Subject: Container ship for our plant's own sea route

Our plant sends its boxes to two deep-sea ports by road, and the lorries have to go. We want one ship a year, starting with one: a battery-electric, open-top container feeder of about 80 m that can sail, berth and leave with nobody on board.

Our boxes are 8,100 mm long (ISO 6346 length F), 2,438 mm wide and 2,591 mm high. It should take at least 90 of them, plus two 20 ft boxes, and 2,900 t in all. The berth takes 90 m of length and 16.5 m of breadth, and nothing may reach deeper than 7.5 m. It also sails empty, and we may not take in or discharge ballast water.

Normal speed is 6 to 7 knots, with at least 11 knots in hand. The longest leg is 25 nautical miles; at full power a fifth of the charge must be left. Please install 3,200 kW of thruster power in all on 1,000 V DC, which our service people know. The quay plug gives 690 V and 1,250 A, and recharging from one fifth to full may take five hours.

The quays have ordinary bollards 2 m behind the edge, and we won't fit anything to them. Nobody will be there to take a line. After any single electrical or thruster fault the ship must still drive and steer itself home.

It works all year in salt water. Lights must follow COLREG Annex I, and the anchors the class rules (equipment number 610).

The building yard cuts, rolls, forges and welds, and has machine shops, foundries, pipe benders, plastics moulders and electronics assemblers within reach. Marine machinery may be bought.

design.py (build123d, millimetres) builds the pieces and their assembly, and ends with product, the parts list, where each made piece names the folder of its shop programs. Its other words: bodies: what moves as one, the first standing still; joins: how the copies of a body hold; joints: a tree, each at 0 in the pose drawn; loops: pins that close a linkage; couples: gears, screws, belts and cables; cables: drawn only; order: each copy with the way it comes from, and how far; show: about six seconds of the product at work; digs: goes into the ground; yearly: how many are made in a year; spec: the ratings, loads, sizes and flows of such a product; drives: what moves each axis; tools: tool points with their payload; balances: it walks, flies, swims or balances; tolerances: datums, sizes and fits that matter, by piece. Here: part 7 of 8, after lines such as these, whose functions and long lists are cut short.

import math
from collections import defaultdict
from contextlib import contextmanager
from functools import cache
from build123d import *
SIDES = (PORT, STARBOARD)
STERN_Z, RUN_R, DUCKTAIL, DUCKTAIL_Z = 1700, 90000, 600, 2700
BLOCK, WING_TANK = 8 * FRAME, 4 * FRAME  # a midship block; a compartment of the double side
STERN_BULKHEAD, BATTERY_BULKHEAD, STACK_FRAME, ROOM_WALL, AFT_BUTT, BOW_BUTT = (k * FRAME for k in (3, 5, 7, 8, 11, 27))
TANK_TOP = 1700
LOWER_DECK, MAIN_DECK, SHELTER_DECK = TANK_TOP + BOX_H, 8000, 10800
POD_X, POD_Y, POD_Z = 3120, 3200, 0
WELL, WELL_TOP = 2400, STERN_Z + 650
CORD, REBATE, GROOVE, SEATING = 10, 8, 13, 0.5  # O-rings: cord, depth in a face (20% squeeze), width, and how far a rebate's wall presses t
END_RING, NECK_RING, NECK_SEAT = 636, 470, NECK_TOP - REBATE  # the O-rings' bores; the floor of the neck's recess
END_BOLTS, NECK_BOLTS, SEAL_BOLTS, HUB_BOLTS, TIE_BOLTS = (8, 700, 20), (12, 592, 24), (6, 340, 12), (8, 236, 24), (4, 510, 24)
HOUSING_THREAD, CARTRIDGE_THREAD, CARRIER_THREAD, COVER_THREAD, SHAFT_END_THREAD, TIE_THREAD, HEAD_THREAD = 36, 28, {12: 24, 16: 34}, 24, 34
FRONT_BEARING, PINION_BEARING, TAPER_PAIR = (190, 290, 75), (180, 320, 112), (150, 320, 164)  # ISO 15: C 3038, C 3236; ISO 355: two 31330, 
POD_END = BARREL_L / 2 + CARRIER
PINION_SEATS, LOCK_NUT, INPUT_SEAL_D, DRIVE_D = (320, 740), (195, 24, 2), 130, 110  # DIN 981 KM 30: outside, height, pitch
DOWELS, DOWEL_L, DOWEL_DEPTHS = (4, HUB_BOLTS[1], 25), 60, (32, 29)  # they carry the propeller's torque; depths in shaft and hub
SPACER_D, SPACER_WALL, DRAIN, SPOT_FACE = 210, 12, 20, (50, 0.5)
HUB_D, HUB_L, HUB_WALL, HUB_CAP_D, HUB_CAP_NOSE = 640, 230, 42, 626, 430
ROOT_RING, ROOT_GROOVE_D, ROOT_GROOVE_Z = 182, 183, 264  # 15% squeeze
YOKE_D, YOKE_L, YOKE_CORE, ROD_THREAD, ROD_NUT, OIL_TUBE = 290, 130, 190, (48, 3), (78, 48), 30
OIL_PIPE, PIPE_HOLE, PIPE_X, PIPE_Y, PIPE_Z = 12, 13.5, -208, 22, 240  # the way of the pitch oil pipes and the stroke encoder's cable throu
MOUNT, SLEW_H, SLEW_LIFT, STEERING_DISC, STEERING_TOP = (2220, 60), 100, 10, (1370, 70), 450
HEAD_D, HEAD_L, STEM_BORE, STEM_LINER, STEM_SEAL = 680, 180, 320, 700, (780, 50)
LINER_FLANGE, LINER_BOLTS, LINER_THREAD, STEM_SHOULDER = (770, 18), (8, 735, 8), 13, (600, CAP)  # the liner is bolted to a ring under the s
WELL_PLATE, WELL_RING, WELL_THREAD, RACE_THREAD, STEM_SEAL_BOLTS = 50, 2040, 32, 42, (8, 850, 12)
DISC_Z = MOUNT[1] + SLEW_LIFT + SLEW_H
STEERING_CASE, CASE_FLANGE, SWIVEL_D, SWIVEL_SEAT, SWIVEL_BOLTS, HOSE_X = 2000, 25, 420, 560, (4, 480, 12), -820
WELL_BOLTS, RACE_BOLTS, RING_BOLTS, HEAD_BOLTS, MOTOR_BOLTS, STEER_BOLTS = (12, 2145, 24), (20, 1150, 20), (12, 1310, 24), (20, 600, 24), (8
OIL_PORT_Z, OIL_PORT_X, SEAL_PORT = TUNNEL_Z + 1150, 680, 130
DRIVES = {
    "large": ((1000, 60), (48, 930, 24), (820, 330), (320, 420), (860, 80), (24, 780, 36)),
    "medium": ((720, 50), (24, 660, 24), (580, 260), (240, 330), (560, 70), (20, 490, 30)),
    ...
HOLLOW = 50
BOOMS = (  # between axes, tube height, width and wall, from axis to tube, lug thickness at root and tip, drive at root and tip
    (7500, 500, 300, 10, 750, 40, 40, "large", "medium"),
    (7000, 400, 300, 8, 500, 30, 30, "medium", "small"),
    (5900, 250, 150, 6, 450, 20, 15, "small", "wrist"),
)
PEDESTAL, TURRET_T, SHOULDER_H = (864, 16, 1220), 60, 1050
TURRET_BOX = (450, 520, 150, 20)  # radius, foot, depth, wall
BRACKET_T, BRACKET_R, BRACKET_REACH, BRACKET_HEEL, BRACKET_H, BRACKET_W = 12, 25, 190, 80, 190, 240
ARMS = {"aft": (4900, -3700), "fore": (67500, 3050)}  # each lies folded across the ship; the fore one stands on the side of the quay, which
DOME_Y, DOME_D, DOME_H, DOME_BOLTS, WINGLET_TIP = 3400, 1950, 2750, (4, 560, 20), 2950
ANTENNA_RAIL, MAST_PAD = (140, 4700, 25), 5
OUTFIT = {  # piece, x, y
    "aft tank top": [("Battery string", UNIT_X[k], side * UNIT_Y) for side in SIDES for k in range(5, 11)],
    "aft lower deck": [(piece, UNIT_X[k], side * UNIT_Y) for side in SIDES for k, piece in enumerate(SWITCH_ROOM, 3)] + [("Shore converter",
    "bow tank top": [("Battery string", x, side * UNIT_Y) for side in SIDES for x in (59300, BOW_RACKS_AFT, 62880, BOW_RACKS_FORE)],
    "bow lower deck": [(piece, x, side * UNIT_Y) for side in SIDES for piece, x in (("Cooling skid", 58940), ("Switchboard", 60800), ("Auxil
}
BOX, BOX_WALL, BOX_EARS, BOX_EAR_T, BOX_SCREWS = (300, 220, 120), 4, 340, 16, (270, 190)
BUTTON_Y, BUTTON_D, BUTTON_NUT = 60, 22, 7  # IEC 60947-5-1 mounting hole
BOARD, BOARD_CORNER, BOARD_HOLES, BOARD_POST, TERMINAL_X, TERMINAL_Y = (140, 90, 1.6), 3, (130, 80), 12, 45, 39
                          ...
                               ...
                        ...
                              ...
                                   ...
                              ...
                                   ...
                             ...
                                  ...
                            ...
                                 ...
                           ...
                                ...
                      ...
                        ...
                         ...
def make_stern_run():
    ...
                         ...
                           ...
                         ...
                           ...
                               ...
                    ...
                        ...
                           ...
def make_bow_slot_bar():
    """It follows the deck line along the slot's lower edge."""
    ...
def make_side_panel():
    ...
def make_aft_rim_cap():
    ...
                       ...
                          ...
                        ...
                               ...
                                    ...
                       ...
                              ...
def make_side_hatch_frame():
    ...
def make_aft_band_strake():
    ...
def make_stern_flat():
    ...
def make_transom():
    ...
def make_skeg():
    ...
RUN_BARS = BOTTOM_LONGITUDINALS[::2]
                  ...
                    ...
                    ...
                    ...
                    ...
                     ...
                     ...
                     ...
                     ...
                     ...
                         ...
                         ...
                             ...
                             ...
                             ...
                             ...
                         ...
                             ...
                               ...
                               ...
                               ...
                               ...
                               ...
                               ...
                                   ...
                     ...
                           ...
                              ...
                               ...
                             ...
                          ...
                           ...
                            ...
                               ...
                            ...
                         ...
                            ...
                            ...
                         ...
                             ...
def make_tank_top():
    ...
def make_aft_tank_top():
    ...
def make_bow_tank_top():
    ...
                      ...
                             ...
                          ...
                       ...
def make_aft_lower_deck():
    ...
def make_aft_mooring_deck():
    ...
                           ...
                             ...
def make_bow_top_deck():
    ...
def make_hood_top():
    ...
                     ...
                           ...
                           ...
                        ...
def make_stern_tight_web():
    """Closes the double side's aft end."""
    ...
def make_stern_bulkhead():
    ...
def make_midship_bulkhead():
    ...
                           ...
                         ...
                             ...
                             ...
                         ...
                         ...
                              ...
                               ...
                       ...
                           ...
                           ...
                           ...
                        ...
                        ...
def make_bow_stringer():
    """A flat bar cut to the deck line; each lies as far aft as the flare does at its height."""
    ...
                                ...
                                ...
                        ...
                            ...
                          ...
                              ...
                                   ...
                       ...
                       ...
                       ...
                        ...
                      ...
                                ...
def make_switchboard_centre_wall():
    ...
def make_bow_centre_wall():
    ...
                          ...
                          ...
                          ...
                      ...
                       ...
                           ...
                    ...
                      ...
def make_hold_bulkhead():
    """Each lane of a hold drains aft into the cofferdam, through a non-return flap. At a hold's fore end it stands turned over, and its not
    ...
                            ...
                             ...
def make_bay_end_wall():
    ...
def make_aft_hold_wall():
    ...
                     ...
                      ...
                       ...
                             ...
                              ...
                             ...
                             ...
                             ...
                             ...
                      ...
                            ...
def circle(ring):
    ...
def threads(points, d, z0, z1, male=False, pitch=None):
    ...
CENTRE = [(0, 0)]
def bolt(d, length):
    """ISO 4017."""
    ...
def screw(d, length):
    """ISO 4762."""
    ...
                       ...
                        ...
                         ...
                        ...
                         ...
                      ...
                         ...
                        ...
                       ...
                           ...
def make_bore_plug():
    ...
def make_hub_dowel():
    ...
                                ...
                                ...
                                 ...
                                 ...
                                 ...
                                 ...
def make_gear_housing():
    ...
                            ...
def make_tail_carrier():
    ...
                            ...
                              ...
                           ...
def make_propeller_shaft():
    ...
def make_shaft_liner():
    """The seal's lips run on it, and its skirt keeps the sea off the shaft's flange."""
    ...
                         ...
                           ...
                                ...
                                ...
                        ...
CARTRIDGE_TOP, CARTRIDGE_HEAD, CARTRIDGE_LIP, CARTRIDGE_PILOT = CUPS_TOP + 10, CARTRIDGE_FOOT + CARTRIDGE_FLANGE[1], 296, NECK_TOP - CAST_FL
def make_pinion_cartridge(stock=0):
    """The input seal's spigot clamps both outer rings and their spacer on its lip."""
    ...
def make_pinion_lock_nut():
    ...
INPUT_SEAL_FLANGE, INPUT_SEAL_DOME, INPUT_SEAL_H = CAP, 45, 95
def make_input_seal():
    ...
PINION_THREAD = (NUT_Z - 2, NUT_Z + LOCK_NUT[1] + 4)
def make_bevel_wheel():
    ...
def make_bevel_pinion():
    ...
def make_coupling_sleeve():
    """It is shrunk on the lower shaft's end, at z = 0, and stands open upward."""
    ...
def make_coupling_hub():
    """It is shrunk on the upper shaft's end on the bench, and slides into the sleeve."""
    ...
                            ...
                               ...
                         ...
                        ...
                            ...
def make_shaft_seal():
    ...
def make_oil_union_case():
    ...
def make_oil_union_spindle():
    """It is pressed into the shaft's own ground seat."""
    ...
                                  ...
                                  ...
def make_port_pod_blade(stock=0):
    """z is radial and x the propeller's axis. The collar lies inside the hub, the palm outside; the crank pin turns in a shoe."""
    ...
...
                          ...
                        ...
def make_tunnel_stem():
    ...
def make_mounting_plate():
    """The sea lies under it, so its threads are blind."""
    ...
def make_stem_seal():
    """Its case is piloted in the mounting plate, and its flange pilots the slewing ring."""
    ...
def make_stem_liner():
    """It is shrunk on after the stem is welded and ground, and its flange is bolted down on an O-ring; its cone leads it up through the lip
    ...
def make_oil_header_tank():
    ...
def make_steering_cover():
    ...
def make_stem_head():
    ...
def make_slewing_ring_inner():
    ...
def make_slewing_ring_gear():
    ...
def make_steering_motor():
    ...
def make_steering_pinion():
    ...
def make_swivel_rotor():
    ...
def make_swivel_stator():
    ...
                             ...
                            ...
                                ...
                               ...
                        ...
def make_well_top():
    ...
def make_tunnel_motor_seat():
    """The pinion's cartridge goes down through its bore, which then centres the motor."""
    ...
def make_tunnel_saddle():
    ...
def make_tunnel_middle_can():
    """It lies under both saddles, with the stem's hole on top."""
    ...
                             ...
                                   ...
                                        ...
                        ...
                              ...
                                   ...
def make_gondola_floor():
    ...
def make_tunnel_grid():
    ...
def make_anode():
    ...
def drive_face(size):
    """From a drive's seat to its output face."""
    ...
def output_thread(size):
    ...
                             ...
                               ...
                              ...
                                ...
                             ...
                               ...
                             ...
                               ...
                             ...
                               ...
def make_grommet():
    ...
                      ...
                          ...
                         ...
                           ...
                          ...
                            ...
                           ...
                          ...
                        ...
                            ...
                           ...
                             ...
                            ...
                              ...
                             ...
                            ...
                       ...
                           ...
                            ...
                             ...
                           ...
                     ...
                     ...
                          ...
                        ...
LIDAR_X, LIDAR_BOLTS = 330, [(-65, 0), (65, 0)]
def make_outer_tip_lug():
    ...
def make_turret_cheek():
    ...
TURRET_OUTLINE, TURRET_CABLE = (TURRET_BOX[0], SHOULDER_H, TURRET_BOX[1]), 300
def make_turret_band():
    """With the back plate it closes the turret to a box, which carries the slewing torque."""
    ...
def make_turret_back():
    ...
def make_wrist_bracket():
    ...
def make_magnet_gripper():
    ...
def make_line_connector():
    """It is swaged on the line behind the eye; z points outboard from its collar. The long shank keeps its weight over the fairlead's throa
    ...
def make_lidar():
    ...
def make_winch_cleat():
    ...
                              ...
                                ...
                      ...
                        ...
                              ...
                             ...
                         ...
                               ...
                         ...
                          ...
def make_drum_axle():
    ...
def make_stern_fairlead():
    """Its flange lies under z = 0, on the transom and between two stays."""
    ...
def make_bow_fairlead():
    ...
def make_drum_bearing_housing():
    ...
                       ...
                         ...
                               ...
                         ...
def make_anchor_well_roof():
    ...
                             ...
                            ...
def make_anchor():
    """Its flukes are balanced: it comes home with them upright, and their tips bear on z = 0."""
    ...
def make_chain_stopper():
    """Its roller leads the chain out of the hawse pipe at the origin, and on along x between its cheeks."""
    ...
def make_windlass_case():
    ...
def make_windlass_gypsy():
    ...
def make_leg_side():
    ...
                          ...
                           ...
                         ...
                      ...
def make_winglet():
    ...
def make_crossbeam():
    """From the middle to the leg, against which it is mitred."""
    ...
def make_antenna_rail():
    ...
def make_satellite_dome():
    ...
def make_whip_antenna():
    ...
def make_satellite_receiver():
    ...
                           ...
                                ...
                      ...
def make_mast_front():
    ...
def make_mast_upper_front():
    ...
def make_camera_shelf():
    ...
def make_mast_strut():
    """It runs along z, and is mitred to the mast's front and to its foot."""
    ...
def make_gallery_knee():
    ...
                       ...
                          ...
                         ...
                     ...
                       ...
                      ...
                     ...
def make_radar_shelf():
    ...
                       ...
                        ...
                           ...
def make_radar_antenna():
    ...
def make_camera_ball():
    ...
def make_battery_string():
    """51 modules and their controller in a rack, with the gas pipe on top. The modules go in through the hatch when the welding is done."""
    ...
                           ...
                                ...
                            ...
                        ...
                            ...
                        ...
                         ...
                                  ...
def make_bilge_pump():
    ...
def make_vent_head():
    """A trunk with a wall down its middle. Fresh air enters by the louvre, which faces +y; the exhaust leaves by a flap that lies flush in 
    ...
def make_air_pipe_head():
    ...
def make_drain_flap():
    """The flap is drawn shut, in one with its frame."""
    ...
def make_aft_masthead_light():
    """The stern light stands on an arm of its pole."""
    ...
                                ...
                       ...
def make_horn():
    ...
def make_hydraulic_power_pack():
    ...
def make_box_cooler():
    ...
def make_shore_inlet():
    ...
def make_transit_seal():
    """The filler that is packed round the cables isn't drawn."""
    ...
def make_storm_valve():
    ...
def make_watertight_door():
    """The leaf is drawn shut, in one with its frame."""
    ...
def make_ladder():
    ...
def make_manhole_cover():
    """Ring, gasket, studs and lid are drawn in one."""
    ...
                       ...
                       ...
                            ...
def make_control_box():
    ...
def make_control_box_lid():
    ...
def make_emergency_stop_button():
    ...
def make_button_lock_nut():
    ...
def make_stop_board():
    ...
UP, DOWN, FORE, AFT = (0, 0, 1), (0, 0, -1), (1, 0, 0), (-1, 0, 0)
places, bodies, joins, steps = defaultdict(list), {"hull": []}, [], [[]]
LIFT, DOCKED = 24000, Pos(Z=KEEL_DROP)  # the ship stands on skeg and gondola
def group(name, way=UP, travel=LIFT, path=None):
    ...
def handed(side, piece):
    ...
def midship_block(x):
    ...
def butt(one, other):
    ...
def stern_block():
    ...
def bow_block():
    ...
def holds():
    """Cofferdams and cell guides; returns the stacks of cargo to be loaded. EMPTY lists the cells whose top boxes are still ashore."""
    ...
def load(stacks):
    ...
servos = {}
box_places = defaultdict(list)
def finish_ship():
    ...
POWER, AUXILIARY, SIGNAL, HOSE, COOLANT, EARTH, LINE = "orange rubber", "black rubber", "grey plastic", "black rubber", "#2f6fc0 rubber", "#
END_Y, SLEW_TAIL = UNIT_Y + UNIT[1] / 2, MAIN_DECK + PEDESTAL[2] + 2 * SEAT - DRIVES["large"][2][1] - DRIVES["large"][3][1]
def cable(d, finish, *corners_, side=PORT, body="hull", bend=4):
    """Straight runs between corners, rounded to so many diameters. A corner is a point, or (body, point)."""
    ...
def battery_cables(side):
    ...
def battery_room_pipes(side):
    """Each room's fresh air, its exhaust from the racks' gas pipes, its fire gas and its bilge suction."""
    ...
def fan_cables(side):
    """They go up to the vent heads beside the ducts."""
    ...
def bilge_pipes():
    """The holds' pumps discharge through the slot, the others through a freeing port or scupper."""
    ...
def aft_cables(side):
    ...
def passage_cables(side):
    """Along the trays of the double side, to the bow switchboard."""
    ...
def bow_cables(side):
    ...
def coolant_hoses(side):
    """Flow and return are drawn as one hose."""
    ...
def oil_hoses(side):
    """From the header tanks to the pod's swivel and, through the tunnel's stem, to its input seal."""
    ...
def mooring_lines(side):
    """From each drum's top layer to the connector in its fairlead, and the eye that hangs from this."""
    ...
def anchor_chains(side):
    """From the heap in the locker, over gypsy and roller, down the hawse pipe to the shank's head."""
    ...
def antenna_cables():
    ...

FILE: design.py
def pitch_pipes(side):
    """From the power pack to the swivel, and from its rotor down the stem to the union on the hollow shaft, with the stroke encoder's cable between them; the header tank's oil goes to the input seal."""
    at, swivel_z, top, body = Pos(POD_X, side * POD_Y, POD_Z), WELL_TOP + STEERING_TOP - 110, WELL_TOP + DISC_Z + 150 - POD_Z, f"{handed(side, 'pod').lower()} steering"
    cable(OIL_PIPE, "steel", *[(at * Pos(u, 0, v)).position for u, v in ((114, top), (114, 1800), (SEAL_PORT, 1500), (SEAL_PORT, CARTRIDGE_TOP + INPUT_SEAL_DOME))], body=body)
    for k in SIDES:
        x, y, z = POD_X + HOSE_X, POD_Y + k * PIPE_Y, WELL_TOP + 900 + 30 * k
        cable(22, HOSE, (POD_X - 220, 900 + 50 * k, STERN_Z + 1100), (POD_X - 220, 900 + 50 * k, z), (x, 900 + 50 * k, z), (x, y, z), (x, y, swivel_z), (POD_X - 240, y, swivel_z), side=side)
    for k, d, finish in ((1, OIL_PIPE, "steel"), (-1, OIL_PIPE, "steel"), (0, 10, SIGNAL)):
        way = ((-110 - 5 * (k == 0), top), (-110 - 5 * (k == 0), 1800), (PIPE_X, 1500), (PIPE_X, PIPE_Z), (-POD_END - 130, PIPE_Z), (-POD_END - 130, 72))
        cable(d, finish, *[(at * Pos(u, k * PIPE_Y, v)).position for u, v in way], body=body)


def arm_cables(where):
    """From the tail of each hollow drive through its bore and the next link to the motor that follows."""
    names = [name for name in servos if name.startswith(f"{where} arm")]
    for k, (name, d) in enumerate(zip(names, (28, 24, 20, 14, 12, 10, 8))):
        size, seat, on = servos[name]
        tail, face, off = -DRIVES[size][2][1] - DRIVES[size][3][1], drive_face(size), (HOLLOW - d) / 2 - 0.5
        way = [(on, (seat * Pos(0, off, tail + 20)).position), (on, (seat * Pos(0, 0, tail / 2)).position)]
        local = lambda *points: [(name, (seat * Pos(x, y, face + z)).position) for x, y, z in points]
        if k + 1 < len(names):
            next_size, next_seat, _ = servos[names[k + 1]]
            motor_ = (seat.inverse() * next_seat * Pos(Z=-DRIVES[next_size][2][1] - 0.4 * DRIVES[next_size][3][1])).position - Vector(0, 0, face)
            radius = DRIVES[next_size][3][0] / 2
        if k == 0:
            inside_box, hole = -(TURRET_T + TURRET_BOX[2]) / 2, TURRET_T + TURRET_CABLE
            way += local((0, 0, 50), (0, inside_box, 130), (0, inside_box, hole), (0, motor_.Y, hole), (0, motor_.Y, motor_.Z - radius))
        elif k < 4:
            length, _, width, _, start, root_t = BOOMS[k - 1][:6]
            middle, out = root_t + width / 2, length - DRIVES[next_size][2][0] / 2 + 35
            way += local((0, 0, middle), (out, 0, middle), (out, 0, motor_.Z), (length - radius, 0, motor_.Z)) if abs(motor_.Z - middle) > 8 * d else local((0, 0, middle), (length - start + 6 * d, 0, middle), (length - radius, 0, motor_.Z))
        else:
            way += local((0, 0, BRACKET_H - 50 if k + 1 < len(names) else 20))
        cable(d, AUXILIARY, *way)
    size, seat, on = servos[names[4]]
    cable(6, SIGNAL, *[(seat * Pos(*p)).position for p in ((110, 0, 8), (150, 0, 8), (200, 0, 35), (LIDAR_X - 45, 0, 35))], body=on)


def wire_ship():
    for side in SIDES:
        for lay in (battery_cables, battery_room_pipes, fan_cables, aft_cables, passage_cables, bow_cables, pitch_pipes, coolant_hoses, oil_hoses, mooring_lines, anchor_chains):
            lay(side)
    antenna_cables()
    bilge_pipes()
    for deck, units in OUTFIT.items():  # each unit's earth strap, to a boss on the deck
        z = TANK_TOP if "tank top" in deck else LOWER_DECK
        for _, x, y in units:
            cable(12, EARTH, (x - 200, END_Y, z + 150), (x - 200, END_Y + 120, z + 150), (x - 200, END_Y + 120, z), side=math.copysign(1, y))
    for where in ARMS:
        arm_cables(where)
    for box in (box for wall in box_places.values() for box in wall):
        cable(5, SIGNAL, *[(box * Pos(at)).position for at in ((0, BUTTON_Y, BOX[2] + BOX_WALL - 45), (0, BUTTON_Y, 55), (TERMINAL_X, BUTTON_Y, 25), (TERMINAL_X, TERMINAL_Y + 2, BOARD_POST + 6))])


mid = {}
for _k, _way in enumerate((UP, FORE)):
    with group(f"midship block {_k + 1}", _way, 3000):
        mid[_k] = midship_block(AFT_BUTT + _k * BLOCK)
with group("stern block", AFT, 3000):
    aft = stern_block()
with group("bow block", FORE, 3000):
    bow = bow_block()
for _pair in zip([aft, mid[0], mid[1]], [mid[0], mid[1], bow]):
    butt(*_pair)
_stacks = holds()
finish_ship()
load(_stacks)
wire_ship()


def copies(piece, shape):
    return [DOCKED * place * shape for place in places[piece]]


if __name__ == "__main__":
    assembly = Compound(children=[
        *copies("Bottom panel", make_bottom_panel()),  # Bottom panel
        *copies("Longitudinal", make_longitudinal()),  # Longitudinal
        *copies("Inner girder", make_inner_girder()),  # Inner girder
        *copies("Outer girder", make_outer_girder()),  # Outer girder
        *copies("Floor", make_floor()),  # Floor
        *copies("Bilge strake", make_bilge_strake()),  # Bilge strake
        *copies("Anode", make_anode()),  # Anode
        *copies("Tank top", make_tank_top()),  # Tank top
        *copies("Manhole cover", make_manhole_cover()),  # Manhole cover
        *copies("Margin plate", make_margin_plate()),  # Margin plate
        *copies("Side web", make_side_web()),  # Side web
        *copies("Side tight web", make_side_tight_web()),  # Side tight web
        *copies("Transit seal", make_transit_seal()),  # Transit seal
        *copies("Side deck", make_side_deck()),  # Side deck
        *copies("Air pipe head", make_air_pipe_head()),  # Air pipe head
        *copies("Wing bar", make_wing_bar()),  # Wing bar
        *copies("Hold wall", make_hold_wall()),  # Hold wall
        *copies("Rim cap", make_rim_cap()),  # Rim cap
        *copies("Side panel", make_side_panel()),  # Side panel
        *copies("Bulwark strake", make_bulwark_strake()),  # Bulwark strake
        *copies("Sheer strake", make_sheer_strake()),  # Sheer strake
        *copies("Gunwale strake", make_gunwale_strake()),  # Gunwale strake
        *copies("Stern run", make_stern_run()),  # Stern run
        *copies("Skeg", make_skeg()),  # Skeg
        *copies("Run longitudinal 1", make_run_longitudinal_1()),  # Run longitudinal 1
        *copies("Run longitudinal 2", make_run_longitudinal_2()),  # Run longitudinal 2
        *copies("Run longitudinal 3", make_run_longitudinal_3()),  # Run longitudinal 3
        *copies("Run longitudinal 4", make_run_longitudinal_4()),  # Run longitudinal 4
        *copies("Run longitudinal 5", make_run_longitudinal_5()),  # Run longitudinal 5
        *copies("Run longitudinal 6", make_run_longitudinal_6()),  # Run longitudinal 6
        *copies("Short run longitudinal", make_short_run_longitudinal()),  # Short run longitudinal
        *copies("Stern bulkhead", make_stern_bulkhead()),  # Stern bulkhead
        *copies("Deep floor 4", make_deep_floor_4()),  # Deep floor 4
        *copies("Battery bulkhead", make_battery_bulkhead()),  # Battery bulkhead
        *copies("Midship bulkhead", make_midship_bulkhead()),  # Midship bulkhead
        *copies("Aft inner girder", make_aft_inner_girder()),  # Aft inner girder
        *copies("Aft outer girder", make_aft_outer_girder()),  # Aft outer girder
        *copies("Floor 6", make_floor_6()),  # Floor 6
        *copies("Floor 7", make_floor_7()),  # Floor 7
        *copies("Floor 8", make_floor_8()),  # Floor 8
        *copies("Floor 9", make_floor_9()),  # Floor 9
        *copies("Floor 10", make_floor_10()),  # Floor 10
        *copies("Stern bilge", make_stern_bilge()),  # Stern bilge
        *copies("Box cooler", make_box_cooler()),  # Box cooler
        *copies("Aft tank top", make_aft_tank_top()),  # Aft tank top
        *copies("Aft margin plate", make_aft_margin_plate()),  # Aft margin plate
        *copies("Battery centre wall", make_battery_centre_wall()),  # Battery centre wall
        *copies("Room frame", make_room_frame()),  # Room frame
        *copies("Stack frame", make_stack_frame()),  # Stack frame
        *copies("Room wall", make_room_wall()),  # Room wall
        *copies("Hold pillar", make_hold_pillar()),  # Hold pillar
        *copies("Battery string", make_battery_string()),  # Battery string
        *copies("Stainless screw M12x35, thread lock", screw(12, 35)),  # Stainless screw M12x35, thread lock
        *copies("Aft lower deck", make_aft_lower_deck()),  # Aft lower deck
        *copies("Ladder", make_ladder()),  # Ladder
        *copies("Room hatch", make_room_hatch()),  # Room hatch
        *copies("Watertight door", make_watertight_door()),  # Watertight door
        *copies("Switchboard centre wall", make_switchboard_centre_wall()),  # Switchboard centre wall
        *copies("Motor inverter", make_motor_inverter()),  # Motor inverter
        *copies("Auxiliary converter", make_auxiliary_converter()),  # Auxiliary converter
        *copies("Transformer", make_transformer()),  # Transformer
        *copies("Switchboard", make_switchboard()),  # Switchboard
        *copies("Cooling skid", make_cooling_skid()),  # Cooling skid
        *copies("Navigation rack", make_navigation_rack()),  # Navigation rack
        *copies("Fire suppression skid", make_fire_suppression_skid()),  # Fire suppression skid
        *copies("Shore converter", make_shore_converter()),  # Shore converter
        *copies("Hold floor", make_hold_floor()),  # Hold floor
        *copies("Stern flat", make_stern_flat()),  # Stern flat
        *copies("Flat longitudinal", make_flat_longitudinal()),  # Flat longitudinal
        *copies("Pod room frame", make_pod_room_frame()),  # Pod room frame
        *copies("Transom", make_transom()),  # Transom
        *copies("Ducktail plate", make_ducktail_plate()),  # Ducktail plate
        *copies("Short longitudinal", make_short_longitudinal()),  # Short longitudinal
        *copies("Pod room wall", make_pod_room_wall()),  # Pod room wall
        *copies("Transom stringer", make_transom_stringer()),  # Transom stringer
        *copies("Bilge pump", make_bilge_pump()),  # Bilge pump
        *copies("Pod room platform", make_pod_room_platform()),  # Pod room platform
        *copies("Oil header tank", make_oil_header_tank()),  # Oil header tank
        *copies("Well girder", make_well_girder()),  # Well girder
        *copies("Well top", make_well_top()),  # Well top
        *copies("Well ring", make_well_ring()),  # Well ring
        *copies("Well O-ring", make_well_o_ring()),  # Well O-ring
        *copies("Mounting plate", make_mounting_plate()),  # Mounting plate
        *copies("Stem seal", make_stem_seal()),  # Stem seal
        *copies("Slewing ring inner", make_slewing_ring_inner()),  # Slewing ring inner
        *copies("Slewing ring gear", make_slewing_ring_gear()),  # Slewing ring gear
        *copies("Screw M20x110, thread lock", screw(20, 110)),  # Screw M20x110, thread lock
        *copies("Steering disc", make_steering_disc()),  # Steering disc
        *copies("Bolt M24x120, thread lock", bolt(24, 120)),  # Bolt M24x120, thread lock
        *copies("Swivel stator", make_swivel_stator()),  # Swivel stator
        *copies("Swivel rotor", make_swivel_rotor()),  # Swivel rotor
        *copies("Gear housing", make_gear_housing()),  # Gear housing
        *copies("End O-ring", make_end_o_ring()),  # End O-ring
        *copies("Bearing carrier", make_bearing_carrier()),  # Bearing carrier
        *copies("Front bearing outer", make_front_bearing_outer()),  # Front bearing outer
        *copies("Front bearing inner", make_front_bearing_inner()),  # Front bearing inner
        *copies("Shaft seal", make_shaft_seal()),  # Shaft seal
        *copies("Propeller shaft", make_propeller_shaft()),  # Propeller shaft
        *copies("Shaft liner", make_shaft_liner()),  # Shaft liner
        *copies("Bearing sleeve", make_bearing_sleeve()),  # Bearing sleeve
        *copies("Wheel key", make_wheel_key()),  # Wheel key
        *copies("Bevel wheel", make_bevel_wheel()),  # Bevel wheel
        *copies("Wheel spacer", make_wheel_spacer()),  # Wheel spacer
        *copies("Hub dowel", make_hub_dowel()),  # Hub dowel
        *copies("Rope guard", make_rope_guard()),  # Rope guard
        *copies("Tail carrier", make_tail_carrier()),  # Tail carrier
        *copies("Thrust bearing outer", make_thrust_bearing_outer()),  # Thrust bearing outer
        *copies("Thrust bearing inner", make_thrust_bearing_inner()),  # Thrust bearing inner
        *copies("Shaft end plate", make_shaft_end_plate()),  # Shaft end plate
        *copies("Screw M16x50, thread lock", screw(16, 50)),  # Screw M16x50, thread lock
        *copies("Oil union case", make_oil_union_case()),  # Oil union case
        *copies("Oil union spindle", make_oil_union_spindle()),  # Oil union spindle
        *copies("Drain plug", make_drain_plug()),  # Drain plug
        *copies("Tail cap", make_tail_cap()),  # Tail cap
        *copies("Neck O-ring", make_neck_o_ring()),  # Neck O-ring
        *copies("Pinion shim", make_pinion_shim()),  # Pinion shim
        *copies("Pinion cartridge", make_pinion_cartridge()),  # Pinion cartridge
        *copies("Pinion bearing outer", make_pinion_bearing_outer()),  # Pinion bearing outer
        *copies("Pinion bearing inner", make_pinion_bearing_inner()),  # Pinion bearing inner
        *copies("Bevel pinion", make_bevel_pinion()),  # Bevel pinion
        *copies("Inner pinion spacer", make_inner_pinion_spacer()),  # Inner pinion spacer
        *copies("Outer pinion spacer", make_outer_pinion_spacer()),  # Outer pinion spacer
        *copies("Pinion lock nut", make_pinion_lock_nut()),  # Pinion lock nut
        *copies("Input seal", make_input_seal()),  # Input seal
        *copies("Coupling key", make_coupling_key()),  # Coupling key
        *copies("Coupling sleeve", make_coupling_sleeve()),  # Coupling sleeve
        *copies("Stem flange", make_stem_flange()),  # Stem flange
        *copies("Pod stem", make_pod_stem()),  # Pod stem
        *copies("Stem head", make_stem_head()),  # Stem head
        *copies("Stem shoulder", make_stem_shoulder()),  # Stem shoulder
        *copies("Liner O-ring", make_liner_o_ring()),  # Liner O-ring
        *copies("Stem liner", make_stem_liner()),  # Stem liner
        *copies("Stainless bolt M8x30, thread lock", bolt(8, 30)),  # Stainless bolt M8x30, thread lock
        *copies("Stainless bolt M24x70, thread lock", bolt(24, 70)),  # Stainless bolt M24x70, thread lock
        *copies("Inner hub half", make_inner_hub_half()),  # Inner hub half
        *copies("Bolt M24x90, thread lock", bolt(24, 90)),  # Bolt M24x90, thread lock
        *copies("Outer hub half", make_outer_hub_half()),  # Outer hub half
        *copies("Pitch cylinder", make_pitch_cylinder()),  # Pitch cylinder
        *copies("Pitch piston", make_pitch_piston()),  # Pitch piston
        *copies("Pitch yoke", make_pitch_yoke()),  # Pitch yoke
        *copies("Port pod blade", make_port_pod_blade()),  # Port pod blade
        *copies("Blade O-ring", make_blade_o_ring()),  # Blade O-ring
        *copies("Crank shoe", make_crank_shoe()),  # Crank shoe
        *copies("Shoe washer", make_shoe_washer()),  # Shoe washer
        *copies("Bolt M16x25, thread lock", bolt(16, 25)),  # Bolt M16x25, thread lock
        *copies("Rod nut", make_rod_nut()),  # Rod nut
        *copies("Hub cap", make_hub_cap()),  # Hub cap
        *copies("Stainless bolt M24x300, thread lock", bolt(24, 300)),  # Stainless bolt M24x300, thread lock
        *copies("Pod drive shaft", make_pod_drive_shaft()),  # Pod drive shaft
        *copies("Coupling hub", make_coupling_hub()),  # Coupling hub
        *copies("Steering flange", make_steering_flange()),  # Steering flange
        *copies("Steering case", make_steering_case()),  # Steering case
        *copies("Steering cover", make_steering_cover()),  # Steering cover
        *copies("Swivel seat", make_swivel_seat()),  # Swivel seat
        *copies("Steering motor", make_steering_motor()),  # Steering motor
        *copies("Steering pinion", make_steering_pinion()),  # Steering pinion
        *copies("Bolt M20x65, nylon patch", bolt(20, 65)),  # Bolt M20x65, nylon patch
        *copies("Pod motor stator", make_pod_motor_stator()),  # Pod motor stator
        *copies("Pod motor rotor", make_pod_motor_rotor()),  # Pod motor rotor
        *copies("Starboard pod blade", make_starboard_pod_blade()),  # Starboard pod blade
        *copies("Hydraulic power pack", make_hydraulic_power_pack()),  # Hydraulic power pack
        *copies("Control box", make_control_box()),  # Control box
        *copies("Stop board", make_stop_board()),  # Stop board
        *copies("Screw M3x8", screw(3, 8)),  # Screw M3x8
        *copies("Control box lid", make_control_box_lid()),  # Control box lid
        *copies("Emergency stop button", make_emergency_stop_button()),  # Emergency stop button
        *copies("Button lock nut", make_button_lock_nut()),  # Button lock nut
        *copies("Screw M6x16", screw(6, 16)),  # Screw M6x16
        *copies("Bolt M12x30, thread lock", bolt(12, 30)),  # Bolt M12x30, thread lock
        *copies("Pod bay girder", make_pod_bay_girder()),  # Pod bay girder
        *copies("Bollard carling", make_bollard_carling()),  # Bollard carling
        *copies("Aft mooring deck", make_aft_mooring_deck()),  # Aft mooring deck
        *copies("Deck hatch", make_deck_hatch()),  # Deck hatch
        *copies("Transom stay", make_transom_stay()),  # Transom stay
        *copies("Stern fairlead", make_stern_fairlead()),  # Stern fairlead
        *copies("Shore inlet", make_shore_inlet()),  # Shore inlet
        *copies("Aft hold wall", make_aft_hold_wall()),  # Aft hold wall
        *copies("Stern tight web", make_stern_tight_web()),  # Stern tight web
        *copies("Aft side deck", make_aft_side_deck()),  # Aft side deck
        *copies("Aft shelter deck", make_aft_shelter_deck()),  # Aft shelter deck
        *copies("Vent head", make_vent_head()),  # Vent head
        *copies("Short side web", make_short_side_web()),  # Short side web
        *copies("Aft well wall", make_aft_well_wall()),  # Aft well wall
        *copies("Bulwark web", make_bulwark_web()),  # Bulwark web
        *copies("Aft rim cap", make_aft_rim_cap()),  # Aft rim cap
        *copies("Short wing bar", make_short_wing_bar()),  # Short wing bar
        *copies("Port quarter panel", make_port_quarter_panel()),  # Port quarter panel
        *copies("Storm valve", make_storm_valve()),  # Storm valve
        *copies("Aft band strake", make_aft_band_strake()),  # Aft band strake
        *copies("Aft gunwale strake", make_aft_gunwale_strake()),  # Aft gunwale strake
        *copies("Starboard quarter panel", make_starboard_quarter_panel()),  # Starboard quarter panel
        *copies("Side hatch frame", make_side_hatch_frame()),  # Side hatch frame
        *copies("Transom cap", make_transom_cap()),  # Transom cap
        *copies("Bow bottom", make_bow_bottom()),  # Bow bottom
        *copies("Bow longitudinal", make_bow_longitudinal()),  # Bow longitudinal
        *copies("Bow inner girder", make_bow_inner_girder()),  # Bow inner girder
        *copies("Bow outer girder", make_bow_outer_girder()),  # Bow outer girder
        *copies("Floor 28", make_floor_28()),  # Floor 28
        *copies("Floor 29", make_floor_29()),  # Floor 29
        *copies("Floor 30", make_floor_30()),  # Floor 30
        *copies("Floor 31", make_floor_31()),  # Floor 31
        *copies("Thruster bulkhead", make_thruster_bulkhead()),  # Thruster bulkhead
        *copies("Tunnel frame 1", make_tunnel_frame_1()),  # Tunnel frame 1
        *copies("Tunnel frame 2", make_tunnel_frame_2()),  # Tunnel frame 2
        *copies("Tunnel frame 3", make_tunnel_frame_3()),  # Tunnel frame 3
        *copies("Tunnel bottom", make_tunnel_bottom()),  # Tunnel bottom
        *copies("Peak bottom", make_peak_bottom()),  # Peak bottom
        *copies("Thruster room platform", make_thruster_room_platform()),  # Thruster room platform
        *copies("Bow tank top", make_bow_tank_top()),  # Bow tank top
        *copies("Hold bulkhead", make_hold_bulkhead()),  # Hold bulkhead
        *copies("Bow hold wall", make_bow_hold_wall()),  # Bow hold wall
        *copies("Bow battery wall", make_bow_battery_wall()),  # Bow battery wall
        *copies("Bow centre wall", make_bow_centre_wall()),  # Bow centre wall
        *copies("Lower wing bulkhead", make_lower_wing_bulkhead()),  # Lower wing bulkhead
        *copies("Bow lower deck", make_bow_lower_deck()),  # Bow lower deck
        *copies("Upper wing bulkhead", make_upper_wing_bulkhead()),  # Upper wing bulkhead
        *copies("Upper stiffener", make_upper_stiffener()),  # Upper stiffener
        *copies("Bow frame 29", make_bow_frame_29()),  # Bow frame 29
        *copies("Bow frame 30", make_bow_frame_30()),  # Bow frame 30
        *copies("Tunnel saddle", make_tunnel_saddle()),  # Tunnel saddle
        *copies("Tunnel middle can", make_tunnel_middle_can()),  # Tunnel middle can
        *copies("Tunnel motor seat", make_tunnel_motor_seat()),  # Tunnel motor seat
        *copies("Tunnel stem", make_tunnel_stem()),  # Tunnel stem
        *copies("Bore plug", make_bore_plug()),  # Bore plug
        *copies("Thrust ring", make_thrust_ring()),  # Thrust ring
        *copies("Thrust cover", make_thrust_cover()),  # Thrust cover
        *copies("Pipe hole plug", make_pipe_hole_plug()),  # Pipe hole plug
        *copies("Tunnel drive shaft", make_tunnel_drive_shaft()),  # Tunnel drive shaft
        *copies("Tunnel propeller", make_tunnel_propeller()),  # Tunnel propeller
        *copies("Tunnel grid", make_tunnel_grid()),  # Tunnel grid
        *copies("Tunnel motor stator", make_tunnel_motor_stator()),  # Tunnel motor stator
        *copies("Tunnel motor rotor", make_tunnel_motor_rotor()),  # Tunnel motor rotor
        *copies("Bow deck girder", make_bow_deck_girder()),  # Bow deck girder
        *copies("Fairlead beam 1", make_fairlead_beam_1()),  # Fairlead beam 1
        *copies("Fairlead beam 2", make_fairlead_beam_2()),  # Fairlead beam 2
        *copies("Bow bollard girder", make_bow_bollard_girder()),  # Bow bollard girder
        *copies("Bow mooring deck", make_bow_mooring_deck()),  # Bow mooring deck
        *copies("Collision bulkhead", make_collision_bulkhead()),  # Collision bulkhead
        *copies("Peak frame", make_peak_frame()),  # Peak frame
        *copies("Collision web", make_collision_web()),  # Collision web
        *copies("Anchor well roof", make_anchor_well_roof()),  # Anchor well roof
        *copies("Anchor well end", make_anchor_well_end()),  # Anchor well end
        *copies("Anchor well side", make_anchor_well_side()),  # Anchor well side
        *copies("Hawse pipe", make_hawse_pipe()),  # Hawse pipe
        *copies("Chain locker floor", make_chain_locker_floor()),  # Chain locker floor
        *copies("Chain locker", make_chain_locker()),  # Chain locker
        *copies("Anchor chain", make_anchor_chain()),  # Anchor chain
        *copies("Deck pad", make_deck_pad()),  # Deck pad
        *copies("Chain stopper", make_chain_stopper()),  # Chain stopper
        *copies("Windlass case", make_windlass_case()),  # Windlass case
        *copies("Windlass gypsy", make_windlass_gypsy()),  # Windlass gypsy
        *copies("Bay end wall", make_bay_end_wall()),  # Bay end wall
        *copies("Bay side wall", make_bay_side_wall()),  # Bay side wall
        *copies("Bay floor", make_bay_floor()),  # Bay floor
        *copies("Bay web 29", make_bay_web_29()),  # Bay web 29
        *copies("Bay web 30", make_bay_web_30()),  # Bay web 30
        *copies("Bow top deck", make_bow_top_deck()),  # Bow top deck
        *copies("Hood arch 1", make_hood_arch_1()),  # Hood arch 1
        *copies("Hood arch 2", make_hood_arch_2()),  # Hood arch 2
        *copies("Winch bed", make_winch_bed()),  # Winch bed
        *copies("Winch drive stand", make_winch_drive_stand()),  # Winch drive stand
        *copies("Winch drive case", make_winch_drive_case()),  # Winch drive case
        *copies("Winch drive output", make_winch_drive_output()),  # Winch drive output
        *copies("Drum barrel", make_drum_barrel()),  # Drum barrel
        *copies("Drum drive flange", make_drum_drive_flange()),  # Drum drive flange
        *copies("Drum axle flange", make_drum_axle_flange()),  # Drum axle flange
        *copies("Drum axle", make_drum_axle()),  # Drum axle
        *copies("Winch cleat", make_winch_cleat()),  # Winch cleat
        *copies("Winch bearing stand", make_winch_bearing_stand()),  # Winch bearing stand
        *copies("Bolt M24x55, thread lock", bolt(24, 55)),  # Bolt M24x55, thread lock
        *copies("Drum bearing housing", make_drum_bearing_housing()),  # Drum bearing housing
        *copies("Drum bearing inner", make_drum_bearing_inner()),  # Drum bearing inner
        *copies("Mooring line", make_mooring_line()),  # Mooring line
        *copies("Bollard plate", make_bollard_plate()),  # Bollard plate
        *copies("Bollard post", make_bollard_post()),  # Bollard post
        *copies("Pedestal", make_pedestal()),  # Pedestal
        *copies("Pedestal ring", make_pedestal_ring()),  # Pedestal ring
        *copies("Large drive case", make_large_drive_case()),  # Large drive case
        *copies("Large drive output", make_large_drive_output()),  # Large drive output
        *copies("Turret base", make_turret_base()),  # Turret base
        *copies("Turret cheek", make_turret_cheek()),  # Turret cheek
        *copies("Turret band", make_turret_band()),  # Turret band
        *copies("Turret back", make_turret_back()),  # Turret back
        *copies("Bolt M36x100, thread lock", bolt(36, 100)),  # Bolt M36x100, thread lock
        *copies("Main boom", make_main_boom()),  # Main boom
        *copies("Main boom cap", make_main_boom_cap()),  # Main boom cap
        *copies("Grommet", make_grommet()),  # Grommet
        *copies("Main root lug", make_main_root_lug()),  # Main root lug
        *copies("Main tip lug", make_main_tip_lug()),  # Main tip lug
        *copies("Main root band", make_main_root_band()),  # Main root band
        *copies("Main root cheek", make_main_root_cheek()),  # Main root cheek
        *copies("Main tip band", make_main_tip_band()),  # Main tip band
        *copies("Main tip cheek", make_main_tip_cheek()),  # Main tip cheek
        *copies("Medium drive case", make_medium_drive_case()),  # Medium drive case
        *copies("Medium drive output", make_medium_drive_output()),  # Medium drive output
        *copies("Middle boom", make_middle_boom()),  # Middle boom
        *copies("Middle boom cap", make_middle_boom_cap()),  # Middle boom cap
        *copies("Middle root lug", make_middle_root_lug()),  # Middle root lug
        *copies("Middle tip lug", make_middle_tip_lug()),  # Middle tip lug
        *copies("Middle root band", make_middle_root_band()),  # Middle root band
        *copies("Middle root cheek", make_middle_root_cheek()),  # Middle root cheek
        *copies("Middle tip band", make_middle_tip_band()),  # Middle tip band
        *copies("Middle tip cheek", make_middle_tip_cheek()),  # Middle tip cheek
        *copies("Bolt M30x70, thread lock", bolt(30, 70)),  # Bolt M30x70, thread lock
        *copies("Small drive case", make_small_drive_case()),  # Small drive case
        *copies("Small drive output", make_small_drive_output()),  # Small drive output
        *copies("Outer boom", make_outer_boom()),  # Outer boom
        *copies("Outer boom cap", make_outer_boom_cap()),  # Outer boom cap
        *copies("Outer root lug", make_outer_root_lug()),  # Outer root lug
        *copies("Outer tip lug", make_outer_tip_lug()),  # Outer tip lug
        *copies("Outer root band", make_outer_root_band()),  # Outer root band
        *copies("Outer root cheek", make_outer_root_cheek()),  # Outer root cheek
        *copies("Wrist drive case", make_wrist_drive_case()),  # Wrist drive case
        *copies("Wrist drive output", make_wrist_drive_output()),  # Wrist drive output
        *copies("Wrist bracket", make_wrist_bracket()),  # Wrist bracket
        *copies("Magnet gripper", make_magnet_gripper()),  # Magnet gripper
        *copies("Lidar", make_lidar()),  # Lidar
        *copies("Bow fairlead", make_bow_fairlead()),  # Bow fairlead
        *copies("Hood top", make_hood_top()),  # Hood top
        *copies("Horn", make_horn()),  # Horn
        *copies("Bow stringer", make_bow_stringer()),  # Bow stringer
        *copies("Bow bilge", make_bow_bilge()),  # Bow bilge
        *copies("Port forefoot", make_port_forefoot()),  # Port forefoot
        *copies("Bulb strake", make_bulb_strake()),  # Bulb strake
        *copies("Port shelf strake", make_port_shelf_strake()),  # Port shelf strake
        *copies("Port flare strake", make_port_flare_strake()),  # Port flare strake
        *copies("Bow slot bar", make_bow_slot_bar()),  # Bow slot bar
        *copies("Port band strake", make_port_band_strake()),  # Port band strake
        *copies("Port hood cheek", make_port_hood_cheek()),  # Port hood cheek
        *copies("Port hood roof", make_port_hood_roof()),  # Port hood roof
        *copies("Starboard forefoot", make_starboard_forefoot()),  # Starboard forefoot
        *copies("Starboard shelf strake", make_starboard_shelf_strake()),  # Starboard shelf strake
        *copies("Starboard flare strake", make_starboard_flare_strake()),  # Starboard flare strake
        *copies("Starboard band strake", make_starboard_band_strake()),  # Starboard band strake
        *copies("Starboard hood cheek", make_starboard_hood_cheek()),  # Starboard hood cheek
        *copies("Starboard hood roof", make_starboard_hood_roof()),  # Starboard hood roof
        *copies("Aft tunnel scoop", make_aft_tunnel_scoop()),  # Aft tunnel scoop
        *copies("Port fore tunnel scoop", make_port_fore_tunnel_scoop()),  # Port fore tunnel scoop
        *copies("Starboard fore tunnel scoop", make_starboard_fore_tunnel_scoop()),  # Starboard fore tunnel scoop
        *copies("Gondola web", make_gondola_web()),  # Gondola web
        *copies("Port gondola side", make_port_gondola_side()),  # Port gondola side
        *copies("Starboard gondola side", make_starboard_gondola_side()),  # Starboard gondola side
        *copies("Gondola floor", make_gondola_floor()),  # Gondola floor
        *copies("Anchor", make_anchor()),  # Anchor

        *copies("Cofferdam flat", make_cofferdam_flat()),  # Cofferdam flat
        *copies("Drain flap", make_drain_flap()),  # Drain flap
        *copies("Cross deck", make_cross_deck()),  # Cross deck
        *copies("Cofferdam hatch", make_cofferdam_hatch()),  # Cofferdam hatch
        *copies("Sleeper", make_sleeper()),  # Sleeper
        *copies("Short guide frame", make_short_guide_frame()),  # Short guide frame
        *copies("Upper cell guide", make_upper_cell_guide()),  # Upper cell guide
        *copies("Upper side guide", make_upper_side_guide()),  # Upper side guide
        *copies("Guide head", make_guide_head()),  # Guide head
        *copies("Short cell brace", make_short_cell_brace()),  # Short cell brace
        *copies("Post web", make_post_web()),  # Post web
        *copies("Guide tie", make_guide_tie()),  # Guide tie
        *copies("Tall guide frame", make_tall_guide_frame()),  # Tall guide frame
        *copies("Lower cell guide", make_lower_cell_guide()),  # Lower cell guide
        *copies("Lower side guide", make_lower_side_guide()),  # Lower side guide
        *copies("Tall cell brace", make_tall_cell_brace()),  # Tall cell brace
        *copies("Side hatch gasket", make_side_hatch_gasket()),  # Side hatch gasket
        *copies("Side hatch", make_side_hatch()),  # Side hatch
        *copies("Leg side", make_leg_side()),  # Leg side
        *copies("Leg aft strip", make_leg_aft_strip()),  # Leg aft strip
        *copies("Leg fore strip", make_leg_fore_strip()),  # Leg fore strip
        *copies("Side light", make_side_light()),  # Side light
        *copies("Winglet", make_winglet()),  # Winglet
        *copies("Winglet knee", make_winglet_knee()),  # Winglet knee
        *copies("Crossbeam", make_crossbeam()),  # Crossbeam
        *copies("Dome post", make_dome_post()),  # Dome post
        *copies("Satellite dome", make_satellite_dome()),  # Satellite dome
        *copies("Antenna rail", make_antenna_rail()),  # Antenna rail
        *copies("Whip antenna", make_whip_antenna()),  # Whip antenna
        *copies("Satellite receiver", make_satellite_receiver()),  # Satellite receiver
        *copies("Aft masthead light", make_aft_masthead_light()),  # Aft masthead light
        *copies("Mast pad", make_mast_pad()),  # Mast pad
        *copies("Mast foot", make_mast_foot()),  # Mast foot
        *copies("Port mast side", make_port_mast_side()),  # Port mast side
        *copies("Mast back", make_mast_back()),  # Mast back
        *copies("Mast front", make_mast_front()),  # Mast front
        *copies("Camera shelf", make_camera_shelf()),  # Camera shelf
        *copies("Mast upper front", make_mast_upper_front()),  # Mast upper front
        *copies("Starboard mast side", make_starboard_mast_side()),  # Starboard mast side
        *copies("Mast strut", make_mast_strut()),  # Mast strut
        *copies("Fore masthead light", make_fore_masthead_light()),  # Fore masthead light
        *copies("Radar knee", make_radar_knee()),  # Radar knee
        *copies("Radar shelf", make_radar_shelf()),  # Radar shelf
        *copies("Gallery knee", make_gallery_knee()),  # Gallery knee
        *copies("Gallery floor", make_gallery_floor()),  # Gallery floor
        *copies("Gallery wall", make_gallery_wall()),  # Gallery wall
        *copies("Disc plate", make_disc_plate()),  # Disc plate
        *copies("Disc rim", make_disc_rim()),  # Disc rim
        *copies("Masthead lidar", make_masthead_lidar()),  # Masthead lidar
        *copies("Radar gear", make_radar_gear()),  # Radar gear
        *copies("Radar antenna", make_radar_antenna()),  # Radar antenna
        *copies("Camera base", make_camera_base()),  # Camera base
        *copies("Camera ball", make_camera_ball()),  # Camera ball
        *copies("Line connector", make_line_connector()),  # Line connector
        *copies("Short container", make_short_container()),  # Short container
        *copies("Container", make_container()),  # Container
    ])

BLUE, GREY, WHITE, DARK, PRIMER, RED, GREEN = "#4a94d0 paint", "#aeb6c6 paint", "#e6e9f0 paint", "#343a44 paint", "#8d9099 paint", "#b8452f paint", "#5f8f86 paint"
STEEL, ALUMINIUM = "structural steel S355", "aluminium 5052-H32"
BRONZE = "phosphor bronze"


def made(material, finish, *names):
    return {name: {"folder": name.lower().replace(" ", "_"), "material": material, "finish": finish} for name in names}


def both_hands(*names):
    return [handed(side, name) for name in names for side in SIDES]


def bought(what, finish, kg, material="steel", **more):
    return {"bought": what, "finish": finish, "material": material, "grams": round(kg * 1000), **more}


def pair(what, finish, fixed, fixed_kg, moving, moving_kg, **more):
    return {fixed: bought(what, finish, fixed_kg), moving: bought(what, "steel", moving_kg) | more}


def standard(kind, d, length):
    if kind.startswith("Stainless"):  # its head stands in the sea, or on bronze or aluminium
        form = "hexagon bolt ISO 4017" if kind.endswith("bolt") else "socket head screw ISO 4762"
        return {"bought": f"{form} M{d}x{length}, A4-80", "finish": "stainless steel", "material": "stainless steel 316", "threads": threads(CENTRE, d, 0, -length, True)}
    if d > 24:
        return {"bought": f"hexagon bolt ISO 4017 M{d}x{length}, 10.9", "finish": "zinc steel", "material": "steel", "threads": threads(CENTRE, d, 0, -length, True)}
    return {"bought": f"ISO4017 M{d}x{length} 10.9" if kind == "Bolt" else f"ISO4762 M{d}x{length}"}


def servo_pair(size, what, kg):
    ring = DRIVES[size][5]
    return pair(what + ", output bearing, absolute encoder, IP67", WHITE, f"{size.capitalize()} drive case", 0.75 * kg, f"{size.capitalize()} drive output", 0.25 * kg,
                threads=threads(circle(ring), ring[2], drive_face(size), drive_face(size) - output_thread(size)))


pieces = {
    **made(STEEL, BLUE, "Bottom panel", "Bilge strake", "Side panel", "Stern run", "Skeg", "Stern flat", "Ducktail plate", "Bow bottom", "Tunnel bottom", "Peak bottom", "Stern bilge", "Bow bilge", "Tunnel middle can", "Aft tunnel scoop", "Tunnel grid",
           "Gondola web", "Gondola floor", "Anchor well roof", "Anchor well side", "Anchor well end", "Bulb strake", *both_hands("quarter panel", "forefoot", "flare strake", "fore tunnel scoop", "gondola side")),
    **made(STEEL, "#5cb0ea paint", *both_hands("shelf strake")),
    **made(STEEL, GREY, "Bulwark strake", "Sheer strake", "Bow slot bar", "Aft band strake", "Transom", "Cross deck", "Leg side", "Leg aft strip", "Leg fore strip", "Winglet", "Antenna rail", "Crossbeam", *both_hands("band strake")),
    **made(STEEL, "#c0c8d8 paint", "Gunwale strake", "Aft gunwale strake", "Rim cap", "Aft rim cap", "Transom cap", "Bow top deck", "Hood top", *both_hands("hood cheek", "hood roof")),
    **made(STEEL, DARK, "Side web", "Side tight web", "Wing bar", "Short wing bar", "Transom stay", "Short side web", "Stern tight web", "Bulwark web", "Side deck", "Aft side deck", "Aft shelter deck", "Hold wall", "Aft hold wall", "Bow hold wall", "Aft well wall", "Hold bulkhead", "Midship bulkhead",
           "Aft mooring deck", "Bow mooring deck", "Bay end wall", "Bay side wall", "Bay web 29", "Bay web 30", "Hood arch 1", "Hood arch 2", "Guide tie", "Guide head", "Tall guide frame", "Short guide frame", *[f"{length} {part} guide" for length in ("Lower", "Upper") for part in ("cell", "side")],
           "Post web", "Tall cell brace", "Short cell brace", "Sleeper", "Winglet knee", "Dome post", "Bollard plate", "Bollard post"),
    **made(STEEL, PRIMER, "Longitudinal", "Inner girder", "Outer girder", *[f"{end} {which} girder" for end in ("Aft", "Bow") for which in ("inner", "outer")], "Margin plate", "Aft margin plate", "Floor", *[f"Floor {k}" for k in (6, 7, 8, 9, 10, 28, 29, 30, 31)], "Deep floor 4", "Tank top", "Aft tank top", "Bow tank top",
           "Stern bulkhead", "Battery bulkhead", "Thruster bulkhead", "Collision bulkhead", "Peak frame", "Pod room frame", "Bow frame 29", "Bow frame 30", *[f"Tunnel frame {k}" for k in (1, 2, 3)],
           "Battery centre wall", "Switchboard centre wall", "Bow centre wall", "Bow battery wall", "Room frame", "Room wall", "Aft lower deck", "Bow lower deck", "Hold floor", "Bay floor",
           *[f"Run longitudinal {k + 1}" for k in range(len(RUN_BARS))], "Short run longitudinal", "Short longitudinal", "Flat longitudinal",
           "Bow longitudinal", "Bow stringer", "Collision web", "Lower wing bulkhead", "Upper wing bulkhead", "Upper stiffener",
           "Hold pillar", "Bow bollard girder", "Bollard carling", "Fairlead beam 1", "Fairlead beam 2", "Cofferdam flat", "Pod room platform", "Thruster room platform",
           "Transom stringer", "Pod room wall", "Stack frame", "Pod bay girder", "Bow deck girder", "Side hatch frame",
           "Well girder", "Well top", "Well ring", "Tunnel saddle", "Tunnel motor seat", "Hawse pipe", "Chain locker", "Chain locker floor"),
    **made(STEEL, RED, "Side hatch", "Stem flange", "Pod stem", "Tunnel stem", "Stem head", "Stem shoulder"),
    **made(STEEL, GREEN, "Mounting plate", "Steering disc", "Steering flange", "Steering case", "Steering cover", "Swivel seat", "Winch bed", "Winch drive stand", "Winch bearing stand", "Winch cleat", "Drum barrel", "Drum drive flange", "Drum axle flange", "Drum axle"),
    **made(STEEL, WHITE, "Deck pad", "Pedestal", "Pedestal ring", "Turret base", "Turret cheek", "Turret band", "Turret back", "Wrist bracket",
           *[f"{boom} {part}" for boom in ("Main", "Middle", "Outer") for part in ("boom", "boom cap", "root lug", "root band", "root cheek", "tip lug")],
           *[f"{boom} tip {part}" for boom in ("Main", "Middle") for part in ("band", "cheek")]),
    **made(STEEL, "steel", "Thrust cover", "Thrust ring", "Shaft end plate", "Wheel spacer", "Bearing sleeve", "Inner pinion spacer", "Outer pinion spacer", "Pinion shim"),
    **made("steel C45", "steel", "Crank shoe"),
    **made("alloy steel 42CrMo4", "steel", "Propeller shaft", "Pitch yoke", "Pod drive shaft", "Tunnel drive shaft"),
    **made("ductile iron", "steel", "Pinion cartridge"),
    **made("ductile iron", RED, "Gear housing", "Bearing carrier", "Tail carrier", "Tail cap", "Rope guard"),
    **made(BRONZE, "bronze", "Inner hub half", "Outer hub half", "Hub cap"),
    **made("stainless steel 316", "stainless steel", "Tunnel propeller", *both_hands("pod blade")),  # their roots are too thick for the foundry's bronze
    **made(ALUMINIUM, "#c0c8d8 paint", "Mast foot", *both_hands("mast side"), "Mast front", "Mast back", "Mast upper front", "Camera shelf", "Gallery knee", "Radar knee", "Radar shelf"),
    **made("aluminium 6061-T6", "#c0c8d8 paint", "Mast strut"),
    **made(ALUMINIUM, "#1c1f26 paint", "Gallery floor", "Gallery wall"),
    **made(ALUMINIUM, WHITE, "Disc plate", "Disc rim"),
    **made("rubber EPDM", "black rubber", "Side hatch gasket"),
    **made("acetal (POM)", "black plastic", "Mast pad"),
    **made("FR4", "green plastic", "Stop board"),
    **pair("toroidal roller bearing C 3038, clearance C3", "steel", "Front bearing outer", 10, "Front bearing inner", 7),
    **pair("matched pair of taper roller bearings 31330/DF, 150 x 320, 164 over the cups and 150 over the cones", "steel", "Thrust bearing outer", 32, "Thrust bearing inner", 26),
    **pair("toroidal roller bearing C 3236, clearance C3", "steel", "Pinion bearing outer", 22, "Pinion bearing inner", 16),
    **pair("flanged roller bearing unit, 80 mm bore", DARK, "Drum bearing housing", 9, "Drum bearing inner", 3),
    **pair("spiral bevel reducer set 11:47, case-hardened, 40 kNm", "steel", "Bevel wheel", 125, "Bevel pinion", 145, threads=threads(CENTRE, TAPER_PAIR[0], *PINION_THREAD[::-1], True, LOCK_NUT[2])),
    **pair("slewing bearing 1240 with outer gear m14 z102", "steel", "Slewing ring inner", 220, "Slewing ring gear", 290, threads=threads(circle(RING_BOLTS), RING_BOLTS[2], SLEW_H, SLEW_H - HEAD_THREAD)),
    **pair("planetary gear motor 85:1, 400 V 11 kW, spring brake 120 N m, absolute encoder, pinion m14 z17", GREEN, "Steering motor", 290, "Steering pinion", 60),
    **pair("water-cooled PM motor 690 V 900 kW 1025 rpm with speed encoder", "#2f5fa0 paint", "Pod motor stator", 3600, "Pod motor rotor", 1500),
    **pair("water-cooled PM motor 690 V 700 kW 1370 rpm with speed encoder", "#2f5fa0 paint", "Tunnel motor stator", 2700, "Tunnel motor rotor", 1000),
    **pair("hollow oil swivel with slip ring and absolute encoder", "steel", "Swivel stator", 120, "Swivel rotor", 70),
    **pair("rotary oil union, two ways, with slip ring", "steel", "Oil union case", 40, "Oil union spindle", 3),
    "Pitch cylinder": bought("hydraulic cylinder 140/70 x 60, 160 bar, with twin oil tube and stroke encoder", "steel", 38, threads=threads(circle(HUB_BOLTS), HUB_BOLTS[2], 0, 38)),
    "Pitch piston": bought("hydraulic cylinder 140/70 x 60, 160 bar, with twin oil tube and stroke encoder", "steel", 13, threads=threads(CENTRE, ROD_THREAD[0], 6 - YOKE_L / 2 - HUB_L, ROD_END, True, ROD_THREAD[1])),
    **servo_pair("large", "planetary actuator 3000:1 300 kNm, servo motor 400 V 24 kW, brake 200 N m", 1300),
    **servo_pair("medium", "planetary actuator 2400:1 110 kNm, servo motor 400 V 11 kW, brake 90 N m", 480),
    **servo_pair("small", "planetary actuator 2000:1 30 kNm, servo motor 400 V 4 kW, brake 30 N m", 170),
    **servo_pair("wrist", "cycloidal actuator 600:1 1.5 kNm, servo motor 400 V 0.75 kW, brake 5 N m", 16),
    **servo_pair("winch", "planetary winch actuator 160:1 16 kNm, motor 400 V 18.5 kW, brake 200 N m, load pin", 260),
    "Radar gear": bought("X-band radar with gear motor 24 V 150 W and encoder", WHITE, 35, "aluminium"),
    "Radar antenna": bought("X-band radar with gear motor 24 V 150 W and encoder", WHITE, 12, "ASA"),
    "Camera base": bought("daylight and infrared camera with pan motor 24 V 80 W and encoder", WHITE, 25, "aluminium"),
    "Camera ball": bought("daylight and infrared camera with pan motor 24 V 80 W and encoder", "black paint", 45, "aluminium"),
    "Coupling sleeve": bought("gear coupling half 12 kNm, rigid hub with toothed sleeve and grease seal, 110 mm bore", "steel", 17),
    "Coupling hub": bought("crowned hub for a gear coupling 12 kNm, 110 mm bore", "steel", 8.5),
    "Pinion lock nut": bought("lock nut DIN 981 KM 30, M150 x 2, with locking screw", "steel", 2.1, threads=threads(CENTRE, TAPER_PAIR[0], 0, LOCK_NUT[1], pitch=LOCK_NUT[2])),
    "Rod nut": bought("multi-jackbolt tension nut M48 x 3 with its washer", "steel", 1.3, threads=threads(CENTRE, ROD_THREAD[0], 0, ROD_NUT[1], pitch=ROD_THREAD[1])),
    "Bore plug": bought("core plug DIN 443 63, set in sealant", "zinc steel", 0.15),
    "Pipe hole plug": bought("expander plug 13.5", "zinc steel", 0.02),
    "Wheel key": bought("parallel key DIN 6885 A 45 x 25 x 140", "steel", 1.15),
    "Coupling key": bought("parallel key DIN 6885 A 28 x 16 x 100", "steel", 0.33),
    "Shoe washer": bought("washer ISO 7094 16", "steel", 0.09),
    "Hub dowel": {"bought": f"ISO2338 {DOWELS[2]}x{DOWEL_L}"},
    "Drain plug": bought("screw plug M20 with bonded seal", "zinc steel", 0.13, threads=threads(CENTRE, DRAIN, 0, -25, True)),
    **{f"{place} O-ring": {"bought": f"O-ring {bore} x {CORD}, NBR 70", "finish": "black rubber", "material": "rubber NBR"} for place, bore in (("End", END_RING), ("Neck", NECK_RING), ("Blade", ROOT_RING), ("Well", WELL_RING), ("Liner", HEAD_D))},
    "Shaft seal": bought("triple lip shaft seal 220 in a flanged case with its spigot and O-ring, FKM", "bronze", 40, "bronze"),
    "Shaft liner": bought("seal liner 220 with flange skirt and O-ring, duplex stainless steel", "stainless steel", 14, "stainless steel 316"),
    "Stem seal": bought("triple lip stem seal 700 in a flanged case with its O-ring, NBR", "bronze", 125, "bronze"),
    "Stem liner": bought("seal liner 700 with foot flange, duplex stainless steel", "stainless steel", 39, "stainless steel 316", threads=threads(circle(LINER_BOLTS), LINER_BOLTS[2], 0, LINER_THREAD)),
    "Input seal": bought("double lip oil seal 130 in a flanged steel case with its O-ring and oil port, FKM", "steel", 27),
    "Oil header tank": bought("oil header tank 80 l with level switch and breather, on its steel bracket", GREEN, 45),
    "Anode": bought("aluminium anode on a weld-on steel strap", "aluminium", 12),
    "Magnet gripper": bought("lifting electromagnet 24 V 60 W, 4 kN, with guide cone", "#d8a020 paint", 18),
    "Line connector": bought("swaged steel ferrule for 32 mm rope, with stop collar and pole plate", "zinc steel", 21),
    "Side light": bought("LED side lantern 24 V 12 W, set red or green, with its sector screen, on a weld-on steel bracket", DARK, 12),
    "Fore masthead light": bought("LED masthead lantern 24 V 12 W, with its sector screens, on a weld-on aluminium bracket", DARK, 7, "aluminium"),
    "Aft masthead light": bought("LED masthead and stern lanterns 24 V 12 W each, with their sector screens, on a weld-on steel pole", GREY, 105),
    "Horn": bought("electric ship's horn 24 V 200 W on a weld-on steel seat", GREY, 18),
    "Lidar": bought("lidar sensor 24 V 12 W", "black plastic", 1.2, "aluminium"),
    "Masthead lidar": bought("marine lidar sensor 24 V 60 W", "#5a606c paint", 22, "aluminium"),
    "Satellite dome": bought("satellite and broadband antenna in its radome, 230 V 300 W", "white plastic", 190, "ASA", threads=threads(circle(DOME_BOLTS), DOME_BOLTS[2], 0, 32)),
    "Whip antenna": bought("whip antenna for AIS, VHF and mobile network", WHITE, 6, "ASA", threads=threads(CENTRE, 24, 0, -ANTENNA_RAIL[2], True)),
    "Satellite receiver": bought("GNSS antenna on its post", "#5a606c plastic", 3, "ASA", threads=threads(CENTRE, 24, 0, -ANTENNA_RAIL[2], True)),
    **pair("planetary windlass 230:1 for 34 mm chain, 55 kN, motor 400 V 11 kW, encoder, band brake and clutch that let go on 24 V, on its weld-on steel bed", GREEN, "Windlass case", 950, "Windlass gypsy", 250),
    "Chain stopper": bought("roller chain stopper for 34 mm chain, with pawl lifter 24 V, on its weld-on steel bed", GREEN, 260),
    "Anchor": bought("balanced high-holding-power anchor 1440 kg, with swivel shackle", DARK, 1440),
    "Anchor chain": bought("stud-link chain cable 34 mm grade 3, 220 m", "zinc steel", 5500),
    "Mooring line": bought("HMPE mooring rope 32 mm x 70 m", "#d8c878 plastic", 42, "cord"),
    "Battery string": bought("lithium-ion battery string, 51 liquid-cooled modules, 1000 V 340 Ah, 340000 Wh, with BMS protection, thermistors, fuse and contactors", "#3d4652 paint", 4300),
    "Switchboard": bought("switchboard 1000 V DC 2500 A with fuses, main switch, tie breaker, insulation monitor, network switch and fused 24 V feeders", "#c8ccc8 paint", 2200),
    "Motor inverter": bought("liquid-cooled motor inverter 1000 V DC to 690 V, 1000 kW, safe torque off", "#c8ccc8 paint", 1900),
    "Auxiliary converter": bought("grid converter 1000 V DC to 400 V, 250 kW, with servo drivers in two groups, each with its own safe torque off, and 24 V supply", "#c8ccc8 paint", 1500),
    "Shore converter": bought("liquid-cooled shore transformer and rectifier 690 V to 1000 V DC, 1500 kW, with breaker", "#c8ccc8 paint", 6500),
    "Transformer": bought("liquid-cooled transformer 400 V 250 kVA, cast in resin, on a painted steel base", "#8a5a3c paint", 2400),
    "Cooling skid": bought("cooling water skid with two pumps 400 V 7.5 kW, exchangers, and a 15 kW room air cooler with fans 1.1 kW", "#3f7fb0 paint", 1850),
